**Kick-off: driverless reach truck for rental**

Our customer rents warehouse trucks by the month. It wants a driverless reach truck that can move from site to site, take careless loading and rack knocks, and be repaired by a travelling fitter. We plan 150 trucks a year.

**What it must do**
- Carry 1,400 kg at a load centre of 600 mm, on EUR pallets (800 x 1,200 x 144 mm).
- Lift that load at least 7.2 m, within 20 s.
- Pass under 4.1 m beams when lowered, and raise the forks 2.4 m without growing taller than that.
- Lean the load back at least 3 degrees, and correct 50 mm of sideways error without moving the truck.
- Travel at 1.8 m/s on smooth indoor floors, and climb 3 % ramps laden.
- Work 8 hours on one charge.

**Limits**
- At most 1.6 m wide over everything, and 2.7 m long with forks, drawn in and unladen.
- At most 4.8 t with battery, for the customer's transporters and goods lifts.
- Indoors, 5 to 40 °C.
- Stability to ISO 22915-3; driverless safety to ISO 3691-4.

**What it must fit**
- The customer's pool battery: DIN 43531 C, 1,223 x 355 x 784 mm, 48 V, 800 Ah, 936 kg.
- Forks and attachments to ISO 2328 class 2A.

**Cost**
Works cost below €80,000 without the battery. At this volume, tooling has to earn its place. Processes and suppliers are open.

Please come back with a layout, the sums behind it, and a plain list of what must still be tested.

**Design reasoning**

**Loads I work from**

The load is 13.7 kN, 600 mm ahead of the fork face. I estimate 470 kg for the middle mast stage, 420 for the inner one, 310 for the fork head, and 570 for the rolling carriage with the outer stage. The truck comes to about 4,300 kg, or 5,700 laden. The hardest case is full lift, reached out.

**Decisions**

1. **The whole mast rolls forward between two legs.** Drawn in, the leg tips stand 419 mm ahead of the fork face. A reach of 537 mm takes the face 118 mm past them. A folding linkage on a fixed mast would keep the mast's weight back, but it puts joints, play and hoses at lifted height. A rental fitter is better served near the floor. Reached parts and load weigh about 3,170 kg, centred 1.08 m ahead of the rear rollers. With rollers 0.70 m apart, each front one takes 3,170 x 1.08 / 0.70 / 2 = 2,450 kg, and the rear ones press upward. So a channel in each leg holds the rollers from above and below.

2. **Three mast sections.** In this mast, 630 mm of stage height and 715 mm of carriage height are lost to overlap. A two-section mast would stand (7,200 + 630 + 715) / 2 = 4.27 m high, over the 4.1 m limit. Three sections give 2,695 + 2 x 2,780 = 8,255 mm. The moving uprights are hot-rolled I profiles, so no weld lies on a roller track.

3. **The forks rise first, then the stages.** One spool feeds all three plungers, and the lowest pressure moves first. The free lift needs 34 kN / 3,832 mm² = 89 bar. The main pair needs 46.4 kN / 4,576 mm² = 101 bar. Each main rod carries (470 + 2 x 2,130) x 9.81 / 2 = 23.2 kN. At 53.975 mm diameter and 2,998 mm free length it buckles at 96 kN, a factor of 4.1. Each main chain carries 2,130 x 9.81 / 2 = 10.4 kN of its 98 kN.

4. **Only the forks tilt.** Tilting the mast 2 degrees forward about its trunnions would carry a load at full lift about 250 mm outward. The fork pivot is 765 mm above the blades' underside, so the same angle moves them 27 mm. The load's moment is 13.7 kN x 0.745 m = 10.2 kN m. Two 32 mm cylinders give 14.3 kN m. The range is 2 degrees down and 4 up.

5. **The carrier slides on two chromed bars.** They are 315 mm apart and take about 32 kN each from the load's moment. At a bush friction of 0.3 that asks for about 20 kN. A through-rod cylinder, 50/30, gives 22 kN both ways over 60 mm each side.

6. **One steered drive wheel, and two sprung castors.** With the drive wheel alone, the tipping line passes 219 mm from the centre of gravity, which is about 995 mm up: 22.0 %. The standard asks 15 + 1.1 x 7.2 km/h = 22.9 %. Castors at x ±390 mm move the line to 447 mm. Their springs leave the drive wheel its grip, and their upper stops carry a truck that leans.

7. **Drive and steering.** Laden on a 3 % ramp, with 2 % rolling resistance, the tread needs 5,700 x 9.81 x 0.05 = 2.8 kN, or 503 N m. The 6.5 kW motor and 17.96:1 gearbox give 560 N m lasting. Steering at a standstill needs roughly 0.5 x 23.6 kN x 130 / 4 = 384 N m. The gearmotor gives 340 lasting and 680 peak. The motor stays still while the gearbox steers on a crossed-roller bearing, so its power leads don't twist. The reach cylinder gives 22 kN, against 0.02 x 65 kN + 0.03 x 31 kN = 2.2 kN for rolling and ramp.

8. **Structure serves as ballast.** The bulkhead between drive and battery is 38.1 mm plate of about 410 kg. It holds the battery, valves and electronics and weighs against the load. A cast counterweight would add a pattern and a part.

9. **Standard lines where things move.** An energy chain of 75 mm radius lies on its side under the battery. The lift hose's least radius is 70 mm inside the bend, but the grooved pulley at the mast head gives it 63 and the chain 65: both must grow, or a more flexible hose be found. Steel tubes feed the lift cylinders, and hose-burst valves hold the load.

10. **Knocks land on plate.** Two safety scanners sit at the rear corners between 9.5 mm guard plates, and two look forward from the reach carriage. Guards, wheel covers and outer panels are screwed or simple welded plates. How hard a knock they stand must still be worked out and tested.

**Making, at 150 a year**
- Chassis, ties and carriages: S355 plate, laser, plasma or flame cut, drilled in jigs and welded. No dies.
- Legs and outer uprights: sawn sections.
- Covers: sheet steel, cut, bent or rolled.
- Pins, axles and cylinder ends: turned. Barrels: honed tube.
- Drive plate: milled on both faces, then screwed on shimmed seats, so welding can't distort the bearing's register.
- Console: vacuum-formed ABS. Tank: rotationally moulded HDPE. These two shapes justify a mould.
- Bought: motors, gearbox, pump, valves, small cylinders, wheels, castors, mast profiles, rollers, chains, forks, scanners and controllers.

**Assembly and service**
1. Weld and paint the chassis with its legs and portal.
2. Lay the energy chain, screw down the drive plate, and fit the load wheels and, from below, the drive unit.
3. Fit pump, tank, valves, motors, electronics and battery.
4. Roll in the reach carriage, pin its cylinder, and close the channels with screwed end stops.
5. Fit castors, sensors and covers.
6. Nest the mast stages; fit cylinders, chains and hoses.
7. Crane the mast into its trunnion blocks; shim, bolt and dowel its foot.
8. Hang the forks, fill, bleed, calibrate and test every stop device.

For service, the rear door and covers unscrew, and the battery comes out forward and up once the mast is reached out. Shimming the mast's side rollers means taking the stages apart. That takes a crane, and the customer has yet to say whether its fitter can have one on site.

**Check against the brief**
- 1,400 kg at 600 mm: to be tested. The sums above cover pressure, chains and buckling; stress and fatigue in the mast, carriages and welds aren't worked out yet. At full lift the load also depends on the stability margin below.
- Lift 7.2 m: met, 8.255 m.
- Within 20 s: 2,695 / 520 + 2,780 / 260 = 16 s. To be tested, since the 14 kW pump motor gives an estimated 15 kW for 11 s.
- 4.1 m beams: met. 3.51 m lowered over the lifting fin; about 3.7 m over the cable loop at the full 2.695 m of free lift.
- Lean and side correction: met, 4 degrees, and 60 mm as long as the bush friction stays under about 0.3.
- 1.8 m/s: met, 2.0 m/s at rated motor speed. 3 % ramp: met on torque.
- 8 hours: to be tested. 38.4 kWh, drained flat, allows a mean of 4.8 kW; the real draw needs the customer's duty cycle.
- Width and length: met, 1.44 m over the scanner guards and 2.60 m.
- 4.8 t: met on estimate. The specification carries 4,310 kg, my sum of the parts. The first truck must be weighed, and before release the weighed figure must replace mine, because transporters and goods lifts are chosen by it.
- 5 to 40 °C: to be tested. Hose losses take about 9 of the 12 bar that keep the lifts in order. In cold oil the main lift may start early, and the controller must then ease the flow.
- ISO 22915-3: to be tested on a tilt table. With flex and play I estimate 4.25 % forward, against 4 % required. That is the thinnest margin in the truck. If the table shows less than 4 %, the lift must come down towards the 7.2 m asked for, or ballast be added.
- ISO 3691-4: to be tested, once the performance level of each safety function is worked out.
- Pool battery and ISO 2328 forks: met. The mast foot clears the battery tray by only 3 mm as drawn, which welding tolerances can use up: the mast's drawn-in stop must move forward before release.
- Cost: not costed, so the €80,000 isn't shown; parts, labour and both moulds must be priced. Cut plate, bought running gear, only two moulded shapes and the bulkhead as ballast serve it.

- EUR pallets: met for those taken lengthwise, with 1,150 mm forks latched 360 mm apart; met for those taken from the long side only where more than 350 mm is free behind the pallet. A 600 mm load centre is that of a pallet taken lengthwise. Its far board starts at 1,200 - 145 = 1,055 mm, so 1,000 mm forks would end 55 mm short of it. Latched 520 mm apart, the blades would reach 310 mm from the middle and strike the outer blocks, which start at 300. Past a pallet taken from the long side the tips stand out 1,150 - 800 = 350 mm. The free room behind each such place must therefore be entered when a site is mapped, and the truck must refuse any place with 350 mm or less. That rule isn't in the model yet, and whether the limit suits its sites is a question to the customer. These forks weigh 11 kg or so more than a pair of 1,000 mm. That moves the laden centre of gravity, about 4 m up at full lift, 2 mm forward, and takes the forward stability from 4.3 % to 4.25 %.

design.py (build123d, millimetres) builds the pieces and their assembly, and ends with product, the parts list, where each made piece names the folder of its shop programs. Its other words: bodies: what moves as one, the first standing still; joins: how the copies of a body hold; joints: a tree, each at 0 in the pose drawn; lifts_off: kept on by its weight, or free to be pulled out; stops: copies that meet at the end of a range; loops: pins that close a linkage; couples: gears, screws, belts and cables; rolls: how it runs on the floor; springs: their two ends; cables: drawn only; order: each copy with the way it comes from, and how far; show: about six seconds of the product at work; along: threaded on before the wire is fixed; yearly: how many are made in a year; spec: the ratings, loads, sizes and flows of such a product; drives: what moves each axis; tools: tool points with their payload; unit: two parts of one bought reducer or screw. Part 1 of 7:

FILE: design.py
"""Driverless reach truck, 1,400 kg, with a three-stage mast and tilting, side-shifting forks.

The origin lies on the floor under the steering axis; +y points to the fork tips, +x to the near side.
Flat plates are drawn on a principal plane, with the truck's own two coordinates in that plane.
"""
import math
from functools import cache

from build123d import *


# Stock and fasteners
T2, T3, T5, T6, T10, T13, T16, T19, T25, T32, T38, T51 = 2.28, 3.04, 4.76, 6.35, 9.53, 12.7, 15.88, 19.05, 25.4, 31.75, 38.1, 50.8
PITCH = {3: 0.5, 4: 0.7, 5: 0.8, 6: 1, 8: 1.25, 10: 1.5, 12: 1.75, 16: 2, 20: 2.5}
CLEAR = {3: 3.4, 4: 4.5, 5: 5.5, 6: 6.6, 8: 9, 10: 11, 12: 13.5, 16: 17.5, 20: 21}
HEAD = {3: (5.5, 2.5), 4: (7, 3), 5: (8.5, 4), 6: (10, 5), 8: (13, 6), 10: (16, 8), 12: (18, 10), 16: (24, 14)}  # ISO 4762: head, key
SINK = 22.4  # ISO 10642 M10
LEAD_IN, GROUND_LEAD_IN = 1, (0.5, 2)  # the second is ground onto the ends of long bars
PRESS_RING, BOND, SHIM = 0.03, 0.03, 0.91  # interference of a bearing's ring and play of a bonded seat, on the diameter
SIDES = (1, -1)  # near, far

# Plan of the body: an arc, a flat, a corner, a side. s runs along it from the centreline.
HALF_W, REAR_Y, REAR_R, REAR_ANGLE, CORNER_R = 635, -218, 2400, 10.5, 100
A0 = math.radians(REAR_ANGLE)
FLAT = (HALF_W - CORNER_R - (REAR_R - CORNER_R) * math.sin(A0)) / math.cos(A0)
CORNER_Y = REAR_Y + REAR_R - (REAR_R - CORNER_R) * math.cos(A0) + FLAT * math.sin(A0)
S_ARC = REAR_R * A0
S_CORNER = S_ARC + FLAT
S_SIDE = S_CORNER + CORNER_R * (math.pi / 2 - A0)
S_Y0 = S_SIDE - CORNER_Y  # s on the side, at y = 0
CORNER_HALF = (90 - REAR_ANGLE) / 2

# Legs and bumper
LEG_Z, LEG_H, LEG_W, LEG_WALL, LEG_R, LEG_Y, LEG_END = 70, 177.8, 114.3, 9.525, 12.7, 50, 1560
DECK_Z, TRACK_Z = LEG_Z + LEG_H, LEG_Z + LEG_H / 2
LEG_X, TRACK_D, TRACK_WALL = HALF_W - LEG_W, 57.15, 25.4
WHEELBASE, LOAD_D, LOAD_W, LOAD_HUB_D, LOAD_X = 1453, 285, 100, 220, 527
LOAD_BEARING, LOAD_SPAN, AXLE_HOLE = (50, 110, 27), 64, 50  # 6310
BUFFER, BUFFER_X, END_STOP_X, END_STOP_SCREWS = (30, 30), 478, 487, (-76.2, 76.2)
ARCH_Z, ARCH_R, ARCH_FOOT = 150, 153, 26
ARCH_Y0, ARCH_Y1 = WHEELBASE - ARCH_R - T10, WHEELBASE + ARCH_R + T10
COVER_SCREWS = ((1268, 107), (1268, 206))
SKID_X, SKID_Y, SKID = 595, 1065, (50.8, 38.1)
POCKET, POCKET_TOP, EAR, GUARD_S, GUARD_Y = 30, 168, 80, 315, 170  # the pocket's ends and the bracket's screws lie this far past the corner
SCANNER_Z, SCANNER_PLAN, SCANNER_HOLES, CHEEK_SCREWS, DISPLAY = 78, (98, 102, 12), ((-22, 28), (22, 28)), ((39, 22), (83, 22)), (62, 20)
BRACKET_BEND = 12  # the scanner's bracket is bent this far short of the corner's ends
SCANNER_BACK = CORNER_R * math.cos(math.radians(CORNER_HALF)) + BRACKET_BEND * math.sin(math.radians(CORNER_HALF))
SKIRT_S, SKIRT_BOLT = 222, (80, 142)

# Body
BULK_FRONT, BULK_T, BULK_X, HOOD_Z, HOOD_Y = 335.4, T38, 626, 1385, 590
RAIL_TOP, BULK_Y = HOOD_Z - T2, BULK_FRONT - BULK_T
RAIL_Z, RAIL_X, RAIL_W, CROSS_Y, CROSS_W = RAIL_TOP - T10, 565, 50.8, 60, 76.2
SKIN = 4  # the covers stand this far inside the bumper
POST_IN = SKIN + T2
SWOOSH = ((-1400, 1122), (-1200, 1122), (-1050, 1122), (-960, 1095), (-870, 930), (-790, 650), (-710, 515), (-600, 485), (-450, 485), (-300, 485), (-30, 486),
          (120, 508), (255, 560), (380, 638), (510, 743), (660, 900), (820, 1055), (905, 1108), (970, 1120), (1050, 1122), (1200, 1122), (1400, 1122))  # (s, z) of the wrap's edge
WRAP_SEAM, WRAP_END, GAP = -61, 312, 3
LUG_S, LUG_HOLE, LUG_Z = (260, 400, S_Y0 + 115), 25, 1085
DOOR_S, DOOR_TOP, DOOR_LOCK, DOOR_HANDLE, DOOR_TABS = 503, 1172, (475, 953), (200, 935), (-415, -131)
SIDE_Y, SIDE_SCREW, SIDE_STOP, FLANGE_X = -32, (-18, 1225), (535, 1323), 590
VENTS, VENT = [(y, z) for y in (93, 196) for z in (1144, 1164)], (85, 12)
RAIL_SCREWS, TOP_SCREWS_X, CROSS_SCREWS = (120, 520), 577, (-420, 0, 420)
SIDE_SCREWS_X, CONSOLE_SCREWS_Y, CONSOLE_STAYS = 603, 42, (212, 426)
CONSOLE_X, CONSOLE_WALL, SLOPE, SHELF = 499, 3.5, 35, 28  # the slope leans from upright, the shelf from level
SLOPE_AT, CREASE = (-85, 1305), -101  # a point of the slope, and the crease's place down the slope
SCREEN_AT, SCREEN, SCREEN_CUT, SCREEN_SCREWS = (-95, -17), (195, 145), (165, 120), [(x, y) for x in (-90, 90) for y in (-55, 55)]
PLATE_AT, SWITCH_PLATE, SELECTORS, BUTTONS, SHELF_BUTTONS = (88, -17), (155, 142), ((50, 22), (125, 22)), ((50, -56), (125, -56)), ((5, -34), (240, -34))
STOP_X, GRIP_AT, GRIP_CUT, GRIP_SCREWS, PANEL_HOLE = 394, (352, -72), (90, 30), ((-53, 0), (53, 0)), 22.5  # IEC 60947-5-1 panel hole

# Portal
PORTAL_Z, ROOF_TOP, ARM_Z, ARM_Y, POST_S, POST_Y = 2143, 2118, 2042, 320, 505, -50
ROOF_Z, BEAM, BEAM_X, REAR_BEAM_Y = ROOF_TOP - T10, (50.8, 63.5, 4.763, 8), 498, 225
POST_TUBE, POST_HOLES, CLIP_X, CLIP_Z, CLIP_OUT = (101.6, 50.8, 4.763, 8), (1250, 1985), 32, (1525, 1725, 1925), 8
POST_OUT = math.sqrt((CORNER_R - POST_IN - T6 - POST_TUBE[3]) ** 2 - (POST_TUBE[0] / 2 - POST_TUBE[3]) ** 2) + POST_TUBE[3]
LAMP_S, LAMP_PLATE, LAMP_SCREWS, LAMP_PLATE_SCREW = 594, (535, 640, 1575, 1965), (1748, 1953), 1616
TIER_Z, TIER_STEP, TIER_H, TIER_D, TIER_OUT = 1780, 42, 32, 56, 31
STRIP_Y, STRIP_Z, STRIP_SCREWS = 68, 2005, ((-30, 58), (30, 58))
NAV_Y, NAV_Z, NAV_POST, NAV_WALL, NAV_SCREWS = 375, 2318, 63.5, 3.175, [(x, y) for x in (-42, 42) for y in (-42, 42)]
ANTENNA_X, ANTENNA_Z, PUCK_H, NAV_HOLE, NAV_GRIP = 176, 2256, 43, 75, 6.1
DOME_Y, DOME_SCREWS = -30, ((-35, 0), (35, 0))

# Battery: DIN 43531 C
BATTERY, BATTERY_Y, BATTERY_Z, TRAY_X, TRAY_END = (1223, 355, 784), 340, 305, 615, 695
RESTRAINT_X, RESTRAINT_LOW, RESTRAINT_HIGH, PLUGS = 520, ((-35, BATTERY_Z - T19 / 2), (35, BATTERY_Z - T19 / 2)), (0, 365), ((420, 650), (520, 650))
BATTERY_TOP, HOOK_X, HOOK_SCREWS, HOOK_CLAMP_Y, HOOK_H = BATTERY_Z + BATTERY[2], 585, (1125, 1180), 652, 30

# Drive and steering
DRIVE_D, DRIVE_W, RIM_D, RIM_WEB, WHEEL_PILOT, WHEEL_PCD = 360, 130, 270, 20, 90, 124
GEAR_Z, GEAR_W, GEAR_BOSS, GEAR_BORE, MODULE, RING_TEETH, PINION_TEETH, BACKLASH = 440, 32, 37, 130, 4, 100, 17, 0.2
PINION_W, KEYWAY = GEAR_W + 4, (8, 15.8)  # DIN 6885 keyway in a 25 bore
STEER_X = MODULE * (RING_TEETH + PINION_TEETH) / 2
SLEW_BORE, SLEW_D, SLEW_H, SLEW_INNER_PCD, SLEW_OUTER_PCD = 160, 295, 35, 184, 270
SLEW_Z, REGISTER, REGISTER_D, PILOT_PLAY = GEAR_Z + GEAR_BOSS, 3, SLEW_D + 0.18, 0.04
SLEW_TOP = SLEW_Z + SLEW_H
PLATE_Z, PLATE_REAR, PLATE_TOOLING = SLEW_TOP - REGISTER, -160, [(x, y) for x in (-234, 170) for y in (-120, 120)]
MOTOR_Z, MOTOR_H, BRAKE_H, BRAKE_PCD, WEB_X, STEER_PILOT = PLATE_Z + T38, 320, 73, 170, 320, 90
WEB_TOP, WEB_MID, WEB_REAR, SEAT_Y, SEAT_SCREWS = PLATE_Z - SHIM, WEB_X - T25 / 2, -130, 97, ((0, -15), (0, 15))
SEATS, GUARD_SCREWS = [(side * WEB_MID, way * SEAT_Y) for side in SIDES for way in (-1, 1)], [(side * x, PLATE_REAR + 12) for side in SIDES for x in (140, 205)]
PLATE_SCREWS = [(x + u, y + v) for x, y in SEATS for u, v in SEAT_SCREWS]
STEER_SCREWS = [(x, y) for x in (-50, 50) for y in (-50, 50)]
GEARBOX_RATIO, STEER_REDUCER = 17.96, 25.83

# Sprung stabiliser castors under the deck, one on each side of the drive wheel
CASTOR_AT, CASTOR_PLATE, CASTOR_SCREWS = (390, -82), (110, 80, 10), [(x, y) for x in (-45, 45) for y in (-30, 30)]
CASTOR_D, CASTOR_W, CASTOR_HUB_D, CASTOR_AXLE_D, CASTOR_TRAIL, CASTOR_PLAY, CASTOR_ROOM = 100, 60, 60, 20, 30, 0.1, 176
CASTOR_LEG, CASTOR_CROWN, CASTOR_SWIVEL_D, CASTOR_SWIVEL_Z = 6, 10, 70, (114, 135)
CASTOR_STEM_D, CASTOR_HEAD, CASTOR_HEAD_Z, CASTOR_GUIDE_D = 30, (36, 10), 203, 44
CASTOR_SPRING, CASTOR_SPRING_Z, CASTOR_TRAVEL = (46, 62), (143, DECK_Z - T10 - CASTOR_PLATE[2]), 8  # the travel each way from a level floor

# Hydraulic supply and electrics
PUMP_AT, PUMP_Z, PUMP_PCD, MOUNT_H, PUMP_SCREWS = (465, 0), 560, 240, 30, ((15, 410), (115, 410))
TANK, TANK_WALL, TANK_R, TANK_X, STRAP_Z, STRAP_EAR = (240, 155, 800), 5, 25, 455, (620, 930), 140
FILTER_X, BREATHER_X, OUTLET_Z, GROOVE, PORTS = -45, 60, 70, 3, dict(filter=50, breather=25, outlet=40)
VALVE_AT, VALVE_SCREWS, GAUGE_PORT = (-455, 480), [(x, y) for x in (-105, 105) for y in (-40, 40)], (-62, 55, 30)
COLLECTOR_AT, COLLECTOR_SCREWS, COLLECTOR_H = (-395, 40), [(x, y) for x in (-45, 45) for y in (-45, 45)], 205
PANEL_SCREWS, FANS, FAN_SCREWS = [(x, z) for x in (-535, 265) for z in (615, 1145)], ((-300, 1270), (100, 1270)), ((-52.5, -52.5), (52.5, 52.5))
FEEDS, CHARGE_X = (-130, 135), 2  # the traction and the pump inverter, and the charging line, each under its own contactor and fuse
DEVICES = {"Inverter": ((230, 165, 75), [(x, 730) for x in FEEDS]), "Steering controller": ((180, 140, 55), ((-420, 730),)),
           "Contactor": ((100, 70, 75), [(x + 58, 870) for x in FEEDS]), "Main fuse": ((130, 50, 75), [(x + 51, 960) for x in FEEDS]),
           "Charge contactor": ((100, 70, 75), ((CHARGE_X + 58, 870),)), "Charge fuse": ((130, 50, 75), ((CHARGE_X + 51, 960),)), "Branch fuses": ((110, 70, 45), ((-215, 885),)),
           "Converter": ((190, 90, 55), ((-420, 900),)), "Computer": ((200, 120, 60), ((-410, 1070),)), "Safety controller": ((150, 100, 80), ((-190, 1070),)),
           "Valve controller": ((130, 60, 45), ((-220, 970),)), "Network switch": ((80, 100, 60), ((-30, 1070),))}  # size, places
SAFETY_ROWS = ("reach mast forks pressure steering contactor", "inverter brake encoder valves scanner0 scanner1", "nose0 nose1 stop0 stop1 stop2 stop3", "charge network supply buttons horn")
TERMINALS = {"Inverter": dict(plus=(40, 55), minus=(80, 25), u=(25, -40), v=(0, -40), w=(-25, -40), signals=(-60, 55), can=(-60, 25), key=(-60, -5), encoder=(55, -60)),
             "Steering controller": dict(supply=(55, 20), motor=(20, -30), can=(-60, 50), angle=(-30, 50)),
             **dict.fromkeys(("Contactor", "Charge contactor"), dict(line=(18, 0), load=(-18, -10), coil=(-20, 22))), **dict.fromkeys(("Main fuse", "Charge fuse"), dict(line=(-25, 0), load=(25, 0))),
             "Branch fuses": dict(live=(25, 15), converter=(-25, 15), switched=(25, -15), steering=(-25, -15)),
             "Converter": dict(supply=(55, 20), out=(-40, 20), key=(0, 20)),
             "Computer": dict(supply=(60, 45), network=(60, 10), can=(-60, -40), antenna0=(10, 40), antenna1=(-10, 40), forks=(30, -40)),
             "Safety controller": {name: (19 * (k - 2.5), 25 * (row - 1.5)) for row, names in enumerate(SAFETY_ROWS) for k, name in enumerate(names.split())},
             "Valve controller": dict(supply=(12, 15), enable=(36, 15), can=(36, -12), spools=(-36, -12), diverters=(-12, 15)),
             "Network switch": dict(supply=(-12, 35), computer=(-12, 10), safety=(-12, -10), screen=(12, 20), laser=(12, 0), camera=(12, -20))}
BOARD, BOARD_AT, BOARD_HOLES, STANDOFF = (110, 80, 1.6), (150, 1070), [(x, y) for x in (-50, 50) for y in (-35, 35)], 10
SOCKETS = {"supply": (-38, -25), **{name: (17 * (k - 2), 28) for k, name in enumerate(("computer", "valves", "safety", "network", "fans"))},
           "near lamps": (43.5, 10), "far lamps": (43.5, -10), "signals": (10, -13),
           **{f"button {k}": (11.5 * k - 16.5, -28) for k in range(5)}}
HOSE_WINDOW, DECK_HOLE, BATTERY_HOLE, STOP_HOLE, LEAD_HOLE = (-428, -326, BULK_Y - 180, BULK_Y - 20), (470, -60), (450, 1230), (570, 1310), 40
CLAMP, CLAMP_SCREWS, WEB_CLAMP, BEAM_CLAMP = (105, 25, 30), ((-45, 0), (45, 0)), (BULK_Y - 135, 285), (-112, 648)
HORN_AT, HORN, HORN_SCREWS = (385, 20), (70, 45), ((-44, 0), (44, 0))
CLAMPED = {"nose1": (-30, 7), "forks": (-15, 10), "reach": (0, 6), "mast": (15, 6), "nose0": (30, 7)}  # each lead's place in the clamp, and its diameter

# Mast: each stage lies inboard and ahead of the last
MAST_X, MAST_Y, RAIL, STAGGER, RUN = 285, 800, (165.1, 50.8, 19.05), 21, 3
STAGE_X = [MAST_X - k * (RAIL[1] + RUN) for k in range(4)]  # backs of the outer, middle and inner uprights, and of the carriage's plates
STAGE_Y = [MAST_Y + k * STAGGER for k in range(3)]
STAGE_MID = [y + RAIL[0] / 2 for y in STAGE_Y]
RAIL_FOOT, RAIL_HEAD, STAGE_TOP, COPE_Z, OUTER_FLANGE = 85, 3275, 3410, 225, 31.75
ROLLER_D, ROLLER_W, ROLLER_BORE, SIDE_ROLLER, SIDE_HOLDER, SIDE_PLAY = 126.4, 29.5, 60, (30, 14), 38, 0.1  # sized to the stock channel
STUB_HOLE, STUB_COLLAR, FOOT_ROLLER_Z, HEAD_ROLLER_Z = 40, 2.5, 150, 3342
REACH, MAIN_LIFT, FREE_LIFT, LIFTED, TILT, SHIFT = 537, 2780, 2695, 680, (-2, 4), 60  # strokes; the forks stand LIFTED up
FOOT_TOP, HEAD_TIE_Z, HEAD_TIE_Y, STAY_Z, STAY_SCREW, PASS_Y = 308, 3150, 679, 2995, (268, 714), 790
HOOP_AT, HOOP_SLOPE, HOOP_PAD = (640, 2260), 21.5, (830, 965, 2345, 2458)
PAD, PAD_Z, PAD_SCREWS, TRUNNION_D, BLOCK, CAP_SCREWS = (125, 70, 6), 290, (-38, 38), 50, (38.1, 140, 50.8), (-50, 50)
TRUNNION_Z, PAD_DOWEL = PAD_Z + 795, (12, 50)
FOOT_TIE_SCREWS = [(x, z) for x in (-198, 198) for z in (105, 155)]
INNER_FOOT_TOP, INNER_TIES, MIDDLE_TIE_Z, TIE_H = 228, (1525, 2347), 3105, 135
INNER_FOOT_Z, INNER_GUSSET_X, INNER_GUSSET_H = INNER_FOOT_TOP - T51, STAGE_X[2] - 12 - T38, 85
SIDE_RAM, SIDE_RAM_AT = dict(rod=53.975, barrel=76.2, thread=72, stroke=MAIN_LIFT), (210, 737.5)
FREE_RAM, FREE_RAM_Y = dict(rod=69.85, barrel=88.9, thread=84, stroke=FREE_LIFT / 2), 925
BARREL_WALL, BASE_H, BASE_SPIGOT, PISTON_H, NECK_H, NECK_SOCKET, NECK_LIP, GLAND_IN, GLAND_H, CUSHION = 6.35, 32, 8, 48, 50, 12, 4.76, 28, 27, 12
SEAL_W, SEAL_AT, WIPER_H, RING_GROOVE, GUIDE_STRIP, STRIP_AT = 4.76, -17, 6.35, 3.4, (9.7, 1.55), 4
PISTON_SEAT, GLAND_PITCH, ROD_BOSS, ROD_SOCKET, BLEED_AT, BLEED_THREAD = 24, 2, 40, (25, 9), -4.5, 8
PORT_HOLE, PORT_THREAD, PORT_PITCH, PORT_DEPTH, BASE_SCREWS, PORT_SEAL = 32, 20, 1.5, 20, ((0, -26), (0, 26)), (20.7, 28, 1.5)
BARREL_END, BARREL_TRUE, NECK_PLAY = NECK_SOCKET + 3, 0.95, 0.05  # the barrel's ground end: its length, and on the diameter what comes off and its play in the neck
PORT_FACES = (26, 60)  # under the base of a main cylinder and of the free lift's
FREE_ROD_L, YOKE, YOKE_GAP, YOKE_PIN_Z, RAM_LUG_Z, KEEPER_SCREWS = 1398, (76, 76.2, 195), 43, 115, INNER_TIES[0], ((-30, 12), (30, 12))
MAIN_CHAIN, FREE_CHAIN = (15, 24), (18, 29)  # height and width of leaf chains BL544 (98 kN) and BL644 (127 kN)
CHAIN_Y, SHEAVE_X, SHEAVE_Z, SHEAVE_R, FREE_R, TAKE_UP = 782, 175, 3310, 87, 68, 25
SHEAVE_BEARING, FREE_BEARING = (40, 90, 23), (40, 90, 36.5)  # 6308 and 3308
PULLEY_AT, PULLEY_R, PULLEY_X, PULLEY_W, RAM_PULLEY_X, RAM_PULLEY_W = (718, 3272), 73, -8, 92, 39, 36
RAM_LINES = (49, 65)  # a hose and a cable on each ram pulley
HOSE_PITCH, HOSE_KEEPER, HOSE_KEEPER_Z, HOSE_KEEPER_SCREWS, EYE_PLUG = 27, (25.4, 90), 3369.5, (-47, -28), (-71, 771)
MAST_LINES = ((-45, 10), (-HOSE_PITCH, 12), (0, 20), (HOSE_PITCH, 12))  # place and diameter of the fork cable and of the three hoses on the head pulley
FIN_SCREWS, HEAD_TIE_TOP, APRON_Y = (-35, 35), STAGE_TOP + T32, HEAD_TIE_Y + 12
RUN_X, RUN_Z, RUN_SCREWS, ARM_BAR, ARM_BAR_Z = -268, (400, 2980), (412, 2968), (25.4, 28.575), 1535
SWITCH_AT, SWITCH_NOSE, SWITCH_SCREWS, TIE_Z = (932, 2930), 18, ((0, -38), (0, 38)), (1415, 1905, 2344, 2812)
BRACKET_Z, BRACKET_SCREWS, SENSOR_AT, SENSOR_SCREWS = 3130, ((-205, 3169), (-175, 3169)), (-190, 641), ((-35, 0), (35, 0))
MANIFOLD_AT, FOOT_BLOCK_AT, BLOCK_SCREWS = (-40, 726), (0, PULLEY_AT[0] + PULLEY_R), ((-55, 0), (55, 0))
HOSE_CLAMP_AT, HOSE_CLAMP_SCREWS, HOSE_CLAMP_H, HOME_AT, HOME_SCREWS = (PULLEY_X, HEAD_TIE_Z + T38 / 2), ((-55, 0), (55, 0)), 57, (102, 716), ((0, -18), (0, 18))
HOME_SWITCH, HOME_GAP = (36, 56, 22), 4
HOSE_WAY, FEED_TUBE_Z, FOOT_HOLE, FOOT_LEAD, SMALL_LEAD_HOLE = (84, 32, 8), 147, 36, (264, 776), 20
MAIN_WIRE, WIRE_POST_Z, FREE_WIRE, FREE_ENCODER_Z, FREE_ENCODER_SCREWS = (-190, 657), 3380, (-30, 897), 3370, ((-30, 0), (30, 0))  # draw wires
WIRE_POST = APRON_Y - MAIN_WIRE[1] + 4

# Reach carriage
CHEEK_X = LEG_X - TRACK_D - RUN - T25
REACH_ROLLERS, CROSS_BEAM, CROSS_BEAM_Y, CROSS_BEAM_Z, CHEEK_Z = (230, 930), (76.2, 127, 9.525, 15), 696, 80, (88, 230)
TOWER_X, GUSSET_Y, NOSE_Y = MAST_X + T25 + SHIM, 790, 985
NOSE_X, NOSE_LEAD_Z = (TOWER_X + T25 + CHEEK_X) / 2, 240
REACH_X, REACH_PIN_Y, REACH_CLOSED, LUG_GAP = 265, -130, 707, 32

# Energy chain of the reach: it lies on its side in a trough under the battery
LINK_R, LINK, LINK_WALL, LINK_PLAY, FEED_X, FIXED_Y = 75, (32, 81), (4, 5), 2, -412, 508  # bend radius; thickness and height, and their walls
FIXED_X, MOVING_X, BOW_Y = FEED_X + 2 * LINK_R, FEED_X + 4 * LINK_R, FIXED_Y - REACH / 2 - 2
MOVING_Y, CHAIN_END, END_LUG, FIXED_SCREWS, MOVING_SCREWS = BOW_Y + 30, 20, 24, (8, 32), (20, 56)
TROUGH_X, TROUGH_Y, TROUGH_Z, TROUGH_LIP, TROUGH_HUNG_Y = (-431, MOVING_X + LINK[0] / 2 + LINK_PLAY + T6), (140, 615), 116, 158, 345
LINK_Z, ARM_X = TROUGH_Z + T6, MOVING_X - LINK[0] / 2 - END_LUG
REACH_LINES = {"near hose": (0, 69, 12), "lift hose": (0, 51, 20), "far hose": (0, 33, 12),
               "forks": (-5, 20.5, 10), "mast": (6, 20.5, 6), "nose1": (-5.5, 10, 7), "nose0": (5.5, 10, 7)}  # each line's place in the chain, outward and up, and its diameter

# Fork head
PIVOT, BAR_D, BUSH_D, BUSH_BORE, BAR_HOLE = (1052, 1450), 50.8, 60.33, 50.9, 51
CARRIAGE_ROLLERS, FACE_Y, CROSS_Z, TOOLING_HOLES = (900, 1115, 1330), 1012, (1000, 1255), ((980, 1220), (980, 1440))
GUIDE_Y, GUIDE_Z, LOW_GUIDE_X, HEEL = 1075, (885, 1200), 328, (847, 1290)
UP_STOP, UP_STOP_X, UP_STOP_SCREWS, OVERRUN = (28.575, 90), 111, (20, 70), 10
HANGER_X, TILT_X, EYE_X, TILT_TOP, TILT_TIE_W = STAGE_X[3] + 1, 415, 240, 1503, 76.2
TILT_PIN, PIN_HOLE, PIN_COLLAR, PIN_GRIP, SET_SEAT = (890, 965), 16, 8, 30.4, (8.5, 3)
BAR_COLLAR = (76.2, 17.5)
SHIFT_AT, SHIFT_SEAT, SHIFT_SCREWS = (1080, 985), 40, ((0, -40), (0, 40))
HANGER_MID, PIN_MID = HANGER_X + T38 / 2, PIN_COLLAR + PIN_GRIP / 2
CARRIER_Y, CARRIER_X, CARRIER_BAR, LIP, NOTCHES = 1120, 320, (31.75, 101.6), (16, 13), (-260, -180, -100, 100, 180, 260)  # ISO 2328 class 2A
NOTCH_W, LIP_ANGLE, BAR_EDGE = 16, 20, 2.5
LIP_SLOPE, LATCH_D, LATCH_Y, HOOK_TOP, HOOK_TOOTH, TIP_SENSOR = math.tan(math.radians(LIP_ANGLE)), 15, -9, 36, 12.5, (24, 40, 5)
FORK_X, FORK_L, FORK_W, FORK_T, FORK_HOOK, FORK_Z = 180, 1150, 100, 45, 32, LIFTED + 5
CARRIER_Z = (FORK_Z + 76, FORK_Z + 76 + 407)  # ISO 2328 class 2A: 76 under the bars, 407 over them
FORK_Y = CARRIER_Y + CARRIER_BAR[0]
CAMERA_SCREWS, DIVERTER_AT, DIVERTER_SCREWS, LEVEL_AT, LEVEL_SCREWS = (-45, 45), (61, 1040), ((-18, 0), (18, 0)), (1068, 1372), ((0, -24), (0, 24))
CAMERA_PLATE, CAMERA_Z, SLOT_CAMERA_X, SLOT_CAMERA_AT, PALLET_SENSOR_SCREWS = (116, 100), 75, -605, (1076, 1160), (-22, -36)
CAMERA_FOOT = (80, 65)
UP_STOP_Z = HEEL[1] + FREE_LIFT - LIFTED + OVERRUN
UP_STOP_SPOTS = [(side * UP_STOP_X, UP_STOP_Z + z) for side in SIDES for z in UP_STOP_SCREWS]
PAYLOAD, LOAD_CENTRE = 1400, 600

# Split pins of the chain anchors: ISO 1234
SPLIT_PIN_OPENED_D = 3.6  # diameter over both legs
SPLIT_PIN_OPENED_L = 25  # length from the eye's foot to the end of the short leg
SPLIT_PIN_OPENED_C = 7.1  # width of the eye
SPLIT_PIN_OPENED_B = 8  # height of the eye
SPLIT_PIN_OPENED_A = 4  # the long leg beyond the short one
SPLIT_PIN_OPENED_PIN = 14.2  # its straight length in the M16 stud, pushed home and opened tight
SPLIT_PIN_OPENED_OPEN = 60  # angle by which each leg is bent

X, Y, Z = Vector(1, 0, 0), Vector(0, 1, 0), Vector(0, 0, 1)
SLOPE_PLANE = Plane((0, *SLOPE_AT), X, Z.rotate(Axis.X, 90 - SLOPE))
SHELF_PLANE = Plane(SLOPE_PLANE.from_local_coords((0, CREASE)), X, Z.rotate(Axis.X, SHELF))


# ---------------------------------------------------------------- sketches and features
def shape(plane, *points):
    """A face through (u, v) corners; a third number rounds that corner."""
    with BuildSketch() as sketch:
        Polygon(*(p[:2] for p in points), align=None)
        for u, v, radius in (p for p in points if len(p) > 2):
            fillet(sketch.vertices().sort_by_distance((u, v, 0))[0], radius)
    face = sketch.sketch.face()
    return plane * (face if face.normal_at().Z > 0 else -face)


def both_ways(*points):
    """A whole outline from its right half."""
    return [*points, *((-p[0], *p[1:]) for p in reversed(points))]


def oblong(u0, u1, v0, v1, radius=0):
    return [(u, v, radius)[:3 if radius else 2] for u, v in ((u0, v0), (u1, v0), (u1, v1), (u0, v1))]


def centred(w, h, radius=0, at=(0, 0)):
    return oblong(at[0] - w / 2, at[0] + w / 2, at[1] - h / 2, at[1] + h / 2, radius)


def around(pcd, count, start=0):
    return [(pcd / 2 * math.cos(a), pcd / 2 * math.sin(a)) for a in (math.radians(start + 360 * k / count) for k in range(count))]


def about(at, spots):
    return [(at[0] + u, at[1] + v) for u, v in spots]


def folded(t, *points):
    """The section of a bent strip. The points run along one face, with the inner radius at each bend; the metal lies to their left."""
    ways = [(Vector(*b[:2]) - Vector(*a[:2])).normalized() for a, b in zip(points, points[1:])]
    face, back = [], []
    for p, before, after in zip(points, ways[:1] + ways, ways + ways[-1:]):
        q = Vector(*p[:2]) + Z.cross(before + after) * (t / (1 + before.dot(after)))
        left = before.cross(after).Z > 0
        face.append((*p[:2], *(r + t * left for r in p[2:])))
        back.append((q.X, q.Y, *(r + t * (not left) for r in p[2:])))
    return face + back[::-1]


def flat(plane, t, points, mode=Mode.ADD):
    extrude(shape(plane, *points), t, mode=mode)


def window(plane, points, depth=60):
    extrude(shape(plane.offset(-depth), *points), 2 * depth, mode=Mode.SUBTRACT)


def block(w, h, z0, z1, radius=0, at=(0, 0), mode=Mode.ADD):
    flat(Plane.XY.offset(z0), z1 - z0, centred(w, h, radius, at), mode)


def rod(d, z0, z1, spots=((0, 0),), plane=Plane.XY, mode=Mode.ADD):
    with Locations(plane.offset((z0 + z1) / 2)), Locations(*spots):
        Cylinder(d / 2, z1 - z0, mode=mode)


def drill(plane, d, spots=((0, 0),), depth=60):
    rod(d, -depth, depth, spots, plane, Mode.SUBTRACT)


def lead_in(plane, d, spots):
    with Locations(plane), Locations(*spots):
        Cone(d / 2 - LEAD_IN, d / 2 + LEAD_IN, 2 * LEAD_IN, align=(Align.CENTER, Align.CENTER, Align.MAX), mode=Mode.SUBTRACT)


def tap(plane, d, spots, depth):
    """Blind tapped holes, drilled three pitches deeper than the thread."""
    core, deep = round(d - PITCH[d] + 0.001, 1) / 2, depth + 3 * PITCH[d]
    hole = Solid.revolve(shape(Plane.XZ, (0, 0), (d / 2, 0), (d / 2, -depth), (core, -depth), (core, -deep), (0, -deep - 0.6 * core)), 360, Axis.Z)
    with Locations(plane), Locations(*spots):
        add(hole, mode=Mode.SUBTRACT)


def blind(plane, d, depth, spots=((0, 0),)):
    """Drilled holes that end in the drill's point."""
    hole = Solid.revolve(shape(Plane.XZ, (0, 0), (d / 2, 0), (d / 2, -depth), (0, -depth - 0.3 * d)), 360, Axis.Z)
    with Locations(plane), Locations(*spots):
        add(hole, mode=Mode.SUBTRACT)


def turned(*points, axis=Axis.Z, plane=Plane.XZ):
    revolve(shape(plane, *points), axis)


def facing(way, x=0, y=0, z=0):
    return Plane((x, y, z), z_dir=way)


def rear_face(y):
    return Plane.XZ.offset(-y)


def box_section(w, h, wall, radius, plane=Plane.XY):
    inner = centred(w - 2 * wall, h - 2 * wall, radius - wall)
    return shape(plane, *centred(w, h, radius)) - shape(plane, *inner)


def channel(w, h, wall):
    return both_ways((w / 2, 0), (w / 2, h), (w / 2 - wall, h), (w / 2 - wall, wall))


def gear_face(teeth):
    """Involute teeth of 20 degrees, the first on +x, with the root fillet that the hob leaves."""
    pitch_r, pressure, deep, nose = MODULE * teeth / 2, math.radians(20), 1.25 * MODULE, 0.2 * MODULE
    base, root, tip = pitch_r * math.cos(pressure), pitch_r - deep, pitch_r + MODULE
    involute = lambda a: math.tan(a) - a
    thick = (math.pi * MODULE / 2 - BACKLASH) / (2 * pitch_r)
    foot = thick + (deep * math.tan(pressure) + nose * (1 - math.sin(pressure)) / math.cos(pressure)) / pitch_r
    flank = []
    for s in ((deep - nose) / math.tan(pressure) * (k / 6) ** 1.3 for k in range(7)):
        cut = Vector(root + nose, s) + Vector(nose - deep, s).normalized() * nose
        flank.append((cut.length, foot - math.atan2(cut.Y, cut.X) + s / pitch_r))
    form = flank[-1][0]
    flank += [(r, thick + involute(pressure) - involute(math.acos(base / r))) for r in (form + (tip - form) * (k / 5) ** 1.5 for k in range(1, 6))]
    spot = lambda r, a: Vector(r * math.cos(a), r * math.sin(a))
    edges = []
    for a in (math.tau * k / teeth for k in range(teeth)):
        up, down = [spot(r, a - half) for r, half in flank], [spot(r, a + half) for r, half in flank[::-1]]
        edges += [Edge.make_spline(up), Edge.make_three_point_arc(up[-1], spot(tip, a), down[0]), Edge.make_spline(down),
                  Edge.make_three_point_arc(down[-1], spot(root, a + math.pi / teeth), spot(root, a + math.tau / teeth - foot))]
    return Face(Wire(edges))


def skin(s, inset=0, z=0):
    """The plane that touches the body at s: its normal points outward and its y upward."""
    run, side = abs(s), math.copysign(1, s)
    if run <= S_CORNER:
        a, straight = min(run, S_ARC) / REAR_R, max(run - S_ARC, 0)
        x, y = REAR_R * math.sin(a) + straight * math.cos(a), REAR_Y + REAR_R * (1 - math.cos(a)) + straight * math.sin(a)
    else:
        a = A0 + (min(run, S_SIDE) - S_CORNER) / CORNER_R
        x, y = HALF_W - CORNER_R * (1 - math.sin(a)), CORNER_Y - CORNER_R * math.cos(a) + max(run - S_SIDE, 0)
    out = Vector(side * math.sin(a), -math.cos(a))
    return Plane(Vector(side * x, y, z) - out * inset, (math.cos(a), side * math.sin(a), 0), out)


def skin_edges(s0, s1, inset):
    stops = [s0, *(s for s in (-S_SIDE, -S_CORNER, -S_ARC, S_ARC, S_CORNER, S_SIDE) if s0 < s < s1), s1]
    triples = [[skin(s, inset).origin for s in (a, (a + b) / 2, b)] for a, b in zip(stops, stops[1:])]
    return [Edge.make_line(p, q) if (p + q - m * 2).length < 1e-6 else Edge.make_three_point_arc(p, m, q) for p, m, q in triples]


def plan(inset, y):
    """The body's plan from the drive end up to y."""
    return Face(Wire([*skin_edges(-S_Y0 - y, S_Y0 + y, inset), Edge.make_line((HALF_W - inset, y), (inset - HALF_W, y))]))


def wall(s0, s1, inset, t, z0, z1, mode=Mode.ADD):
    """Sheet rolled to the body's plan."""
    ends = [Edge.make_line(skin(s, inset).origin, skin(s, inset + t).origin) for s in (s0, s1)]
    band = Face(Wire([*skin_edges(s0, s1, inset), ends[1], *skin_edges(s0, s1, inset + t)[::-1], ends[0]]))
    extrude(Pos(0, 0, z0) * band, z1 - z0, dir=Z, mode=mode)


@cache
def past_swoosh(gap, to):
    """All of the skin from the wrap's sweeping edge up or down to the height to."""
    curve = Edge.make_spline([Vector(*p) for p in SWOOSH])
    spots = [curve.position_at(k / 80) for k in range(81)]
    rows = [[skin(p.X, inset, z).origin for inset, z in ((-8, p.Y + gap), (25, p.Y + gap), (25, to), (-8, to))] for p in spots]
    rails = [Edge.make_spline(list(points), parameters=list(range(81))) for points in zip(*rows)]
    sides = [Face.make_surface_from_curves(a, b) for a, b in zip(rails, rails[1:] + rails[:1])]
    return Solid(Shell([*sides, Face(Wire.make_polygon(rows[0])), Face(Wire.make_polygon(rows[-1]))]))


def lug_screw_xy(s):
    return tuple(skin(s, POST_IN + 0.1 + LUG_HOLE).origin)[:2]


def corner(side, z=0):
    """The place of a corner's centre, with +y pointing out of the corner."""
    return Pos(side * (HALF_W - CORNER_R), CORNER_Y, z) * Rot(0, 0, side * (180 + REAR_ANGLE + CORNER_HALF))


def device_holes(name):
    w, h, _ = DEVICES[name][0]
    return [(x, y) for x in (8 - w / 2, w / 2 - 8) for y in ((8 - h / 2, h / 2 - 8) if name == "Inverter" else (0,))]


# ---------------------------------------------------------------- chassis
def make_leg_box(side=1):
    with BuildPart() as p:
        extrude(box_section(LEG_W, LEG_H, LEG_WALL, LEG_R, Plane.XZ), ARCH_Y0 - LEG_Y, dir=Y)
        drill(Plane.YZ.offset(side * LEG_W / 2), 8, about((-LEG_Y, -TRACK_Z), COVER_SCREWS), 12)
        drill(Plane.XY.offset(LEG_H / 2), 6, [(side * (lug_screw_xy(LUG_S[2])[0] - LEG_X - LEG_W / 2), lug_screw_xy(LUG_S[2])[1] - LEG_Y)], 12)
    return p.part


def make_far_leg_box():
    return make_leg_box(-1)


def make_leg_track(side=1):
    with BuildPart() as p:
        flat(Plane.XY, LEG_END - LEG_Y, channel(LEG_H, TRACK_D, TRACK_WALL))
        drill(Plane.XZ, AXLE_HOLE, [(side * (TRACK_Z - LOAD_D / 2), WHEELBASE - LEG_Y)], TRACK_WALL + 1)
        tap(Plane.XY.offset(LEG_END - LEG_Y), 12, [(x, LEG_X - END_STOP_X) for x in END_STOP_SCREWS], 22)
    return p.part


def make_far_leg_track():
    return make_leg_track(-1)


def make_track_stop():
    """Welded into the channel behind the rear roller."""
    with BuildPart() as p:
        flat(Plane.XZ, T13, oblong(LEG_X - TRACK_D, LEG_X - TRACK_WALL, -ROLLER_D / 2, ROLLER_D / 2))
        drill(Plane.XZ, 8, [(BUFFER_X, 0)])
    return p.part


def make_end_stop():
    """Screwed over the channel's mouth once the reach carriage is in."""
    with BuildPart() as p:
        flat(Plane.XZ, T13, oblong(LEG_X - TRACK_D, LEG_X - T10 - 1, -LEG_H / 2, LEG_H / 2, 4))
        drill(Plane.XZ, CLEAR[12], [(END_STOP_X, z) for z in END_STOP_SCREWS])
        drill(Plane.XZ, 8, [(BUFFER_X, 0)])
    return p.part


def make_leg_skid():
    with BuildPart() as p:
        block(*SKID, 0, ARCH_Y0 - SKID_Y)
    return p.part


def make_wheel_arch():
    with BuildPart() as p:
        with BuildSketch(Plane.YZ):
            for radius, mode in ((ARCH_R + T10, Mode.ADD), (ARCH_R, Mode.SUBTRACT)):
                Circle(radius, mode=mode)
                Rectangle(2 * radius, 2 * ARCH_Z, align=(Align.CENTER, Align.MAX), mode=mode)
        extrude(amount=LEG_W)
        window(Plane.YZ, [(-200, LEG_Z - ARCH_Z), (-200, -400), (200, -400), (200, ARCH_FOOT - ARCH_Z), (0, ARCH_FOOT - ARCH_Z), (0, LEG_Z - ARCH_Z)], 200)
    return p.part


def make_arch_wall():
    with BuildPart() as p:
        rod(2 * (ARCH_R + T10), 0, T10, [(WHEELBASE, ARCH_Z)], Plane.YZ)
        flat(Plane.YZ, T10, oblong(WHEELBASE, ARCH_Y1, LEG_Z, ARCH_Z))
        window(Plane.YZ, [(1200, -50), (1700, -50), (1700, LEG_Z), (LEG_END, LEG_Z), (LEG_END, DECK_Z), (1200, DECK_Z)])
    return p.part


def make_arch_cheek():
    with BuildPart() as p:
        rod(2 * ARCH_R + T10, 0, T38, [(WHEELBASE, ARCH_Z)], Plane.YZ)
        window(Plane.YZ, [(1200, -50), (1700, -50), (1700, 400), (LEG_END, 400), (LEG_END, DECK_Z), (1200, DECK_Z)])
    return p.part


def make_wheel_cover():
    with BuildPart() as p:
        rod(2 * (ARCH_R + T10), 0, T10, [(WHEELBASE, ARCH_Z)], Plane.YZ)
        window(Plane.YZ, oblong(1200, 1700, -50, ARCH_Z))
        flat(Plane.YZ, T10, oblong(ARCH_Y0, ARCH_Y1, ARCH_FOOT, ARCH_Z))
        flat(Plane.YZ, T10, [(1250, 85, 8), (1350, 85), (1350, 230), (1250, 230, 8)])
        drill(Plane.YZ, CLEAR[8], COVER_SCREWS)
    return p.part


def make_stub_axle():
    """Its spigot goes through the track's web. It is welded round its shoulder, and in the groove at its tail, which is dressed flush."""
    seat, spigot, base = (LOAD_BEARING[0] - 0.02) / 2, AXLE_HOLE / 2 - 0.05, LOAD_X - LEG_X
    end = base + LOAD_SPAN + LOAD_BEARING[2] - 0.5
    with BuildPart() as p:
        turned((0, -TRACK_WALL), (spigot - 5, -TRACK_WALL), (spigot, 5 - TRACK_WALL), (spigot, 0), (33, 0), (33, base), (seat, base), (seat, end - 1), (seat - 1, end), (0, end))
        tap(Plane.XY.offset(end), 16, [(0, 0)], 28)
    return p.part


def make_bumper():
    with BuildPart() as p:
        wall(-S_Y0 - LEG_Y, S_Y0 + LEG_Y, 0, T10, LEG_Z, DECK_Z)
        for side in SIDES:
            wall(*sorted(side * s for s in (S_CORNER - POCKET, S_SIDE + POCKET)), -5, 20, 0, POCKET_TOP, Mode.SUBTRACT)
            for s in (S_CORNER - EAR, S_SIDE + EAR):
                drill(skin(side * s, 0, SCANNER_Z + 40), 8, depth=15)
            drill(skin(side * SKIRT_BOLT[0], 0, SKIRT_BOLT[1]), CLEAR[8], depth=15)
        notch = both_ways((SKIRT_S + 16, LEG_Z - 10), (148, 115, 10))
        loft([shape(skin(0, inset), *((u * (1 - inset / REAR_R), *rest) for u, *rest in notch)) for inset in (-10, 40)], mode=Mode.SUBTRACT)
    return p.part


def make_skirt():
    with BuildPart() as p:
        wall(-SKIRT_S, SKIRT_S, T10, T10, 10, 165)
        for side in SIDES:
            drill(skin(side * SKIRT_BOLT[0], T10, SKIRT_BOLT[1]), 8, depth=15)
    return p.part


def make_deck():
    with BuildPart() as p:
        extrude(plan(T10, BULK_FRONT), T10, dir=Z)
        for side in SIDES:
            window(Plane.XY, oblong(*sorted((side * (LEG_X - TRACK_D), side * 700)), LEG_Y, 400))
            drill(Plane.XY, LEAD_HOLE, [(side * DECK_HOLE[0], DECK_HOLE[1])])
            drill(Plane.XY, 6, [lug_screw_xy(side * s) for s in LUG_S[:2]])
            drill(Plane.XY, 8, about((side * CASTOR_AT[0], CASTOR_AT[1]), CASTOR_SCREWS))
        drill(Plane.XY, 8, about(COLLECTOR_AT, COLLECTOR_SCREWS))
        drill(Plane.XY, 6, about(HORN_AT, HORN_SCREWS))
        window(Plane.XY, both_ways((215, -300), (215, 215, 110)))
        window(Plane.XY, oblong(*HOSE_WINDOW, 15))
    return p.part


def scanner_guard_face():
    return shape(Plane.XY, tuple(skin(GUARD_S).origin)[:2], (648, -266, 120), (730, -136, 120), (HALF_W, GUARD_Y), (HALF_W - 60, GUARD_Y), (HALF_W - 90, -60), (GUARD_S, -160))

def make_upper_guard():
    with BuildPart() as p:
        extrude(scanner_guard_face(), T10)
        extrude(plan(0, 400), T10, dir=Z, mode=Mode.SUBTRACT)
        window(Plane.XY, oblong(GUARD_S - 40, GUARD_S + 30, -300, 0))
        window(Plane.XY, oblong(600, 700, GUARD_Y - 20, GUARD_Y + 60))
    return p.part


def make_lower_guard():
    with BuildPart() as p:
        extrude(scanner_guard_face(), T10)
        drill(Plane.XY, CASTOR_ROOM, [CASTOR_AT])  # room for the castor to swivel
    return p.part


def make_scanner_bracket():
    half, turn = CORNER_R * math.sin(math.radians(CORNER_HALF)), math.radians(CORNER_HALF)
    ear = lambda past: (half + past * math.cos(turn), SCANNER_BACK - (past + BRACKET_BEND) * math.sin(turn))
    (x0, y0), (x1, y1), (xs, ys) = ear(-BRACKET_BEND), ear(EAR + 16), ear(EAR)
    with BuildPart() as p:
        flat(Plane.XY.offset(5), 70, folded(T5, (-x1, y1), (-x0, y0, 5), (x0, y0, 5), (x1, y1)))
        for side in SIDES:
            drill(facing((side * math.sin(turn), math.cos(turn), 0), side * xs, ys, 40), CLEAR[8], depth=10)
        drill(Plane.XZ, CLEAR[5], SCANNER_HOLES, 100)
        drill(Plane.XZ, 20, [(0, 28)], 100)
    return p.part


def make_scanner_cheek():
    """It shields the scanner's side, under the plane that it scans."""
    with BuildPart() as p:
        flat(Plane.YZ, T3, oblong(14, SCANNER_PLAN[1], 0, 40, 5))
        drill(Plane.YZ, CLEAR[5], CHEEK_SCREWS)
    return p.part


def make_bulkhead():
    """The chassis' heaviest plate: with the battery and the drive it weighs against the load."""
    back = Plane.XZ.offset(BULK_T)
    with BuildPart() as p:
        flat(Plane.XZ, BULK_T, oblong(-BULK_X, BULK_X, DECK_Z, RAIL_Z))
        drill(Plane.XZ, 112, FANS)
        drill(Plane.XZ, 2 * LEAD_HOLE, [BATTERY_HOLE])
        drill(Plane.XZ, LEAD_HOLE, [(side * STOP_HOLE[0], STOP_HOLE[1]) for side in SIDES])
        drill(Plane.XZ, CLEAR[10], [(side * (HOOK_X + T19 / 2), z) for side in SIDES for z in HOOK_SCREWS])
        tap(back, 8, [*PANEL_SCREWS, *about(VALVE_AT, VALVE_SCREWS)], 16)
        tap(back, 6, [*((TANK_X + side * STRAP_EAR, z) for side in SIDES for z in STRAP_Z), *((side * lug_screw_xy(LUG_S[2])[0], LUG_Z) for side in SIDES)], 16)
        tap(back, 4, [spot for fan in FANS for spot in about(fan, FAN_SCREWS)], 14)
    return p.part


def make_drive_web(stock=0):
    """Its milled top edge carries the drive plate, far from the seams."""
    with BuildPart() as p:
        flat(Plane.YZ, T25, oblong(WEB_REAR, BULK_Y, DECK_Z, WEB_TOP + stock))
        drill(Plane.YZ, 120, [(BULK_Y - 85, 370)])
        if not stock:
            drill(Plane.YZ, 10, PUMP_SCREWS)
            drill(Plane.YZ, 6, about(WEB_CLAMP, CLAMP_SCREWS))
            tap(Plane.XY.offset(WEB_TOP), 12, [(T25 / 2, y) for x, y in PLATE_SCREWS if x > 0], 24)
    return p.part


def make_drive_plate(stock=0):
    """The register in its underside centres the slewing bearing under the traction motor's seat. It is screwed in and never welded, so the seat stays flat and round."""
    top = Plane.XY.offset(T38)
    with BuildPart() as p:
        flat(Plane.XY, T38, both_ways((WEB_X, PLATE_REAR, 30), (WEB_X, 285, 10)))
        drill(Plane.XY, SLEW_BORE - stock)
        drill(Plane.XY, STEER_PILOT - stock, [(STEER_X, 0)])
        if not stock:
            drill(Plane.XY, REGISTER_D, depth=REGISTER)
            lead_in(Plane.XY.reverse(), REGISTER_D, [(0, 0)])
            lead_in(top, SLEW_BORE, [(0, 0)])
            lead_in(top, STEER_PILOT, [(STEER_X, 0)])
            drill(Plane.XY, CLEAR[10], around(SLEW_OUTER_PCD, 6))
            drill(Plane.XY, CLEAR[6], PLATE_TOOLING)
            drill(Plane.XY, CLEAR[12], PLATE_SCREWS)
            drill(Plane.XY, CLEAR[8], GUARD_SCREWS)
            tap(top, 10, around(SLEW_OUTER_PCD, 4, 45), 20)
            tap(top, 8, about((STEER_X, 0), STEER_SCREWS), 23)
    return p.part


def make_seat_shim():
    """As many are laid on each of the four seats as let the drive plate lie without twist."""
    with BuildPart() as p:
        block(T25, 60, 0, SHIM, 3)
        drill(Plane.XY, CLEAR[12], SEAT_SCREWS)
    return p.part


def make_gear_guard():
    """It stands out past the ring gear's teeth, and backs the seam of the wraps and the door's lower edge."""
    with BuildPart() as p:
        extrude(plan(POST_IN + 0.7, 0), T32, dir=Z)
        flat(Plane.XY, T32, both_ways((230, -300), (230, PLATE_REAR + 25), (110, PLATE_REAR + 25), (70, PLATE_REAR + 8)), Mode.INTERSECT)
        tap(Plane.XY.offset(T32), 8, GUARD_SCREWS, 19)
    return p.part


def make_chain_trough():
    """It hangs under the battery tray and carries the reach's energy chain and its feed; the carriage's floor passes 10 below. Its rear corner clears the drive wheel."""
    (x0, x1), (y0, y1), hung = TROUGH_X, TROUGH_Y, BATTERY_Z - T19
    with BuildPart() as p:
        flat(rear_face(y1), y1 - y0, folded(T6, (x0, hung), (x0, TROUGH_Z, T6), (x1, TROUGH_Z, T6), (x1, TROUGH_LIP)))
        window(Plane.YZ.offset(x0), oblong(y0 - 20, TROUGH_HUNG_Y, LINK_Z + LINK[1], hung + 20, 10), 10)
        window(Plane.XY.offset(TROUGH_Z), [(x1 - 84, y0 - 10), (x1 - 18, y0 + 45), (x1 - 18, y0 + 60), (x1 + 10, y0 + 60), (x1 + 10, y0 - 10)])
        drill(Plane.XY.offset(TROUGH_Z), CLEAR[6], [(FIXED_X + (LINK[0] + END_LUG) / 2, FIXED_Y + y) for y in FIXED_SCREWS], 10)
    return p.part


def make_chain_guide():
    """It parts the chain's lane from the feed, and hangs the trough's middle."""
    rear, hung = BOW_Y - 30, BATTERY_Z - T19
    with BuildPart() as p:
        flat(Plane.YZ, T6, [(rear, LINK_Z), (FIXED_Y, LINK_Z), (FIXED_Y, hung), (TROUGH_HUNG_Y, hung), (TROUGH_HUNG_Y, LINK_Z + LINK[1], 10), (rear, LINK_Z + LINK[1], 10)])
    return p.part


def make_reach_lug():
    """Its tail is a rib that spreads the cylinder's push along the deck."""
    deck = DECK_Z - T10 - TRACK_Z
    with BuildPart() as p:
        flat(Plane.YZ, T13, [(-35, -35, 25), (35, -35, 25), (35, 36), (345, 55), (345, deck), (-45, deck)])
        drill(Plane.YZ, 25)
    return p.part


def make_tray_floor():
    with BuildPart() as p:
        flat(Plane.XY, T19, oblong(-TRAY_X, TRAY_X, BULK_FRONT, TRAY_END))
        for side in SIDES:
            tap(Plane((0, TRAY_END, T19 / 2), X, Y), 10, [(side * RESTRAINT_X + u, 0) for u, _ in RESTRAINT_LOW], 18)
    return p.part


def make_tray_side():
    with BuildPart() as p:
        flat(Plane.YZ, T13, oblong(BULK_FRONT, TRAY_END - 5, DECK_Z, 314))
    return p.part


def make_tray_wedge():
    with BuildPart() as p:
        flat(Plane.YZ, T6, [(485, 286), (TRAY_END + 3, 286, 6), (TRAY_END + 3, 372, 6), (560, 366, 130)])
    return p.part


def make_battery_restraint():
    with BuildPart() as p:
        flat(Plane.XZ, T6, both_ways((55, 278, 6), (55, 315), (25, 390, 15)))
        drill(Plane.XZ, CLEAR[10], [*RESTRAINT_LOW, RESTRAINT_HIGH])
    return p.part


def make_battery_hook():
    """It reaches from the bulkhead over the battery and down its front, so that the battery can't topple."""
    root, front, under = BULK_FRONT, BATTERY_Y + BATTERY[1] + 1, BATTERY_TOP + 3
    top, heel = under + HOOK_H, HOOK_SCREWS[1] + 20
    with BuildPart() as p:
        flat(Plane.YZ, T19, [(root, under), (front, under), (front, under - 30), (front + 22, under - 30, 6), (front + 22, top, 12), (root + 150, top), (root + 35, heel, 10), (root, heel)])
        tap(rear_face(root), 10, [(T19 / 2, z) for z in HOOK_SCREWS], 22)
        drill(Plane.XY.offset(top), 10, [(T19 / 2, HOOK_CLAMP_Y)])
    return p.part


def make_hood_rail():
    with BuildPart() as p:
        flat(Plane.XY, T10, oblong(RAIL_X, RAIL_X + RAIL_W, -20, HOOD_Y - 25))
        drill(Plane.XY, 6, [(x, y) for x in (TOP_SCREWS_X, SIDE_SCREWS_X) for y in RAIL_SCREWS])
    return p.part


def make_cross_rail():
    with BuildPart() as p:
        flat(Plane.XY, T10, centred(2 * RAIL_X, CROSS_W, at=(0, CROSS_Y)))
        drill(Plane.XY, 6, [(x, CONSOLE_SCREWS_Y) for x in CROSS_SCREWS])
    return p.part


def make_console_stay():
    """It backs the console's slope where the stop buttons are struck."""
    top, foot = (tuple(SLOPE_PLANE.from_local_coords((0, along, -CONSOLE_WALL)))[1:] for along in (55, -85))
    back = CROSS_Y + CROSS_W / 2
    with BuildPart() as p:
        flat(Plane.YZ, T6, [(*foot, 5), (-100, 1222, 10), (back, RAIL_Z - 30), (back, RAIL_Z), (-20, RAIL_Z), top])
    return p.part


# ---------------------------------------------------------------- portal
def make_post():
    rear, side = skin(POST_S), Plane.YZ.offset(HALF_W)
    with BuildPart() as p:
        wall(POST_S - 50, S_Y0 + ARM_Y, POST_IN, T6, DECK_Z, PORTAL_Z)
        window(rear, [(-80, DOOR_TOP - 2), (0, DOOR_TOP - 2), (0, ROOF_TOP), (35, PORTAL_Z), (35, 2200), (-80, 2200)], 20)
        window(side, [(20, 200), (400, 200), (400, PORTAL_Z), (ARM_Y, PORTAL_Z), (255, ARM_Z), (5, ARM_Z, 20), (POST_Y, 1993, 20), (POST_Y, 1368), (20, 1368)], 20)
        drill(skin(DOOR_LOCK[0], POST_IN, DOOR_LOCK[1]), 6, depth=10)
        drill(side, 6, [SIDE_SCREW], 20)
        drill(side, 5, about((STRIP_Y, STRIP_Z), STRIP_SCREWS), 20)
        drill(skin(LAMP_S, POST_IN), 5, [(0, z) for z in (LAMP_PLATE_SCREW, *LAMP_SCREWS)], 10)
    return p.part


def other_hand(part):
    with BuildPart() as p:
        add(part)
        mirror(about=Plane.YZ, mode=Mode.REPLACE)
    return p.part


def make_far_post():
    return other_hand(make_post())


def make_post_tube():
    with BuildPart() as p:
        extrude(box_section(*POST_TUBE), ROOF_Z - DECK_Z)
        drill(Plane.XZ.offset(POST_TUBE[1] / 2), LEAD_HOLE, [(0, z - DECK_Z) for z in POST_HOLES], 10)
    return p.part


def make_roof():
    with BuildPart() as p:
        extrude(plan(POST_IN + T6, 290), T10, dir=Z)
        window(Plane.XY, oblong(-600, 600, -300, skin(POST_S, POST_IN + T6).origin.Y))
        flat(Plane.XY, T10, both_ways((190, 290), (70, NAV_Y + 60, 40)))
        drill(Plane.XY, LEAD_HOLE, [(0, NAV_Y)])
        drill(Plane.XY, CLEAR[5], about((0, DOME_Y), DOME_SCREWS))
    return p.part


def make_front_beam():
    with BuildPart() as p:
        extrude(box_section(*BEAM, Plane.YZ.offset(-BEAM_X)), 2 * BEAM_X)
    return p.part


def make_rear_beam():
    half = HALF_W - POST_IN - T6
    with BuildPart() as p:
        extrude(box_section(*BEAM, Plane.YZ.offset(-half)), 2 * half)
    return p.part


def make_navigation_post():
    with BuildPart() as p:
        rod(NAV_POST, 0, NAV_Z - T6 - ROOF_TOP)
        drill(Plane.XY, NAV_POST - 2 * NAV_WALL, depth=300)
        drill(Plane.YZ, SMALL_LEAD_HOLE, [(0, NAV_HOLE)])
    return p.part


def make_navigation_plate():
    with BuildPart() as p:
        block(130, 130, 0, T6, 12)
        drill(Plane.XY, CLEAR[5], NAV_SCREWS)
    return p.part


def make_antenna_bar():
    with BuildPart() as p:
        flat(Plane.XY, T6, both_ways((30, -44), (60, -22), (ANTENNA_X + 25, -22, 15), (ANTENNA_X + 25, 22, 15), (60, 22), (30, 44)))
        drill(Plane.XY, NAV_POST + 0.3)
        drill(Plane.XY, CLEAR[12], [(side * ANTENNA_X, 0) for side in SIDES])
    return p.part


def make_lamp_plate():
    s0, s1, z0, z1 = LAMP_PLATE
    with BuildPart() as p:
        wall(s0, s1, POST_IN - T3, T3, z0, z1)
        fillet([e for e in p.edges() if e.length < T3 + 0.1 and e.center().Z < z0 + 1], 18)
        drill(skin(LAMP_S, POST_IN), CLEAR[5], [(0, z) for z in (LAMP_PLATE_SCREW, *LAMP_SCREWS)], 10)
    return p.part


def make_far_lamp_plate():
    return other_hand(make_lamp_plate())


# ---------------------------------------------------------------- covers
def wrap(s0, s1):
    with BuildPart() as p:
        wall(s0, s1, SKIN, T2, DECK_Z, DOOR_TOP)
        add(past_swoosh(0, 1500), mode=Mode.SUBTRACT)
    return p.part


def make_wrap():
    return wrap(WRAP_SEAM + 0.5, S_Y0 + WRAP_END)


def make_far_wrap():
    return wrap(-S_Y0 - WRAP_END, WRAP_SEAM - 0.5)


def make_wrap_lug():
    with BuildPart() as p:
        flat(Plane.XY, T5, both_ways((20, 0), (20, LUG_HOLE + 13, 8)))
        drill(Plane.XY, CLEAR[6], [(0, LUG_HOLE)])
    return p.part


def make_door():
    with BuildPart() as p:
        wall(-DOOR_S, DOOR_S, SKIN, T2, DECK_Z, DOOR_TOP)
        add(past_swoosh(GAP, 0), mode=Mode.SUBTRACT)
        for side in SIDES:
            grip = skin(side * DOOR_HANDLE[0], SKIN, DOOR_HANDLE[1])
            window(grip, centred(*GRIP_CUT, 5), 10)
            drill(grip, CLEAR[4], GRIP_SCREWS, 10)
            drill(skin(side * DOOR_LOCK[0], SKIN, DOOR_LOCK[1]), 7.5, depth=10)
    return p.part


def make_door_tab():
    with BuildPart() as p:
        block(30, 30, 0, T3, 6)
    return p.part


def side_cover(side):
    outer = Plane.YZ.offset(side * (HALF_W - SKIN))
    section = folded(T2, (HALF_W - SKIN, 450), (HALF_W - SKIN, HOOD_Z, 7), (FLANGE_X, HOOD_Z))
    with BuildPart() as p:
        flat(Plane.XZ.offset(-HOOD_Y), HOOD_Y - SIDE_Y, [(side * x, *rest) for x, *rest in section])
        add(past_swoosh(GAP, 0), mode=Mode.SUBTRACT)
        for at in VENTS:
            window(outer, centred(*VENT, 4, at), 10)
        drill(outer, PANEL_HOLE, [SIDE_STOP], 10)
        drill(outer, CLEAR[6], [SIDE_SCREW], 10)
        drill(Plane.XY.offset(HOOD_Z), CLEAR[6], [(side * SIDE_SCREWS_X, y) for y in RAIL_SCREWS], 10)
    return p.part
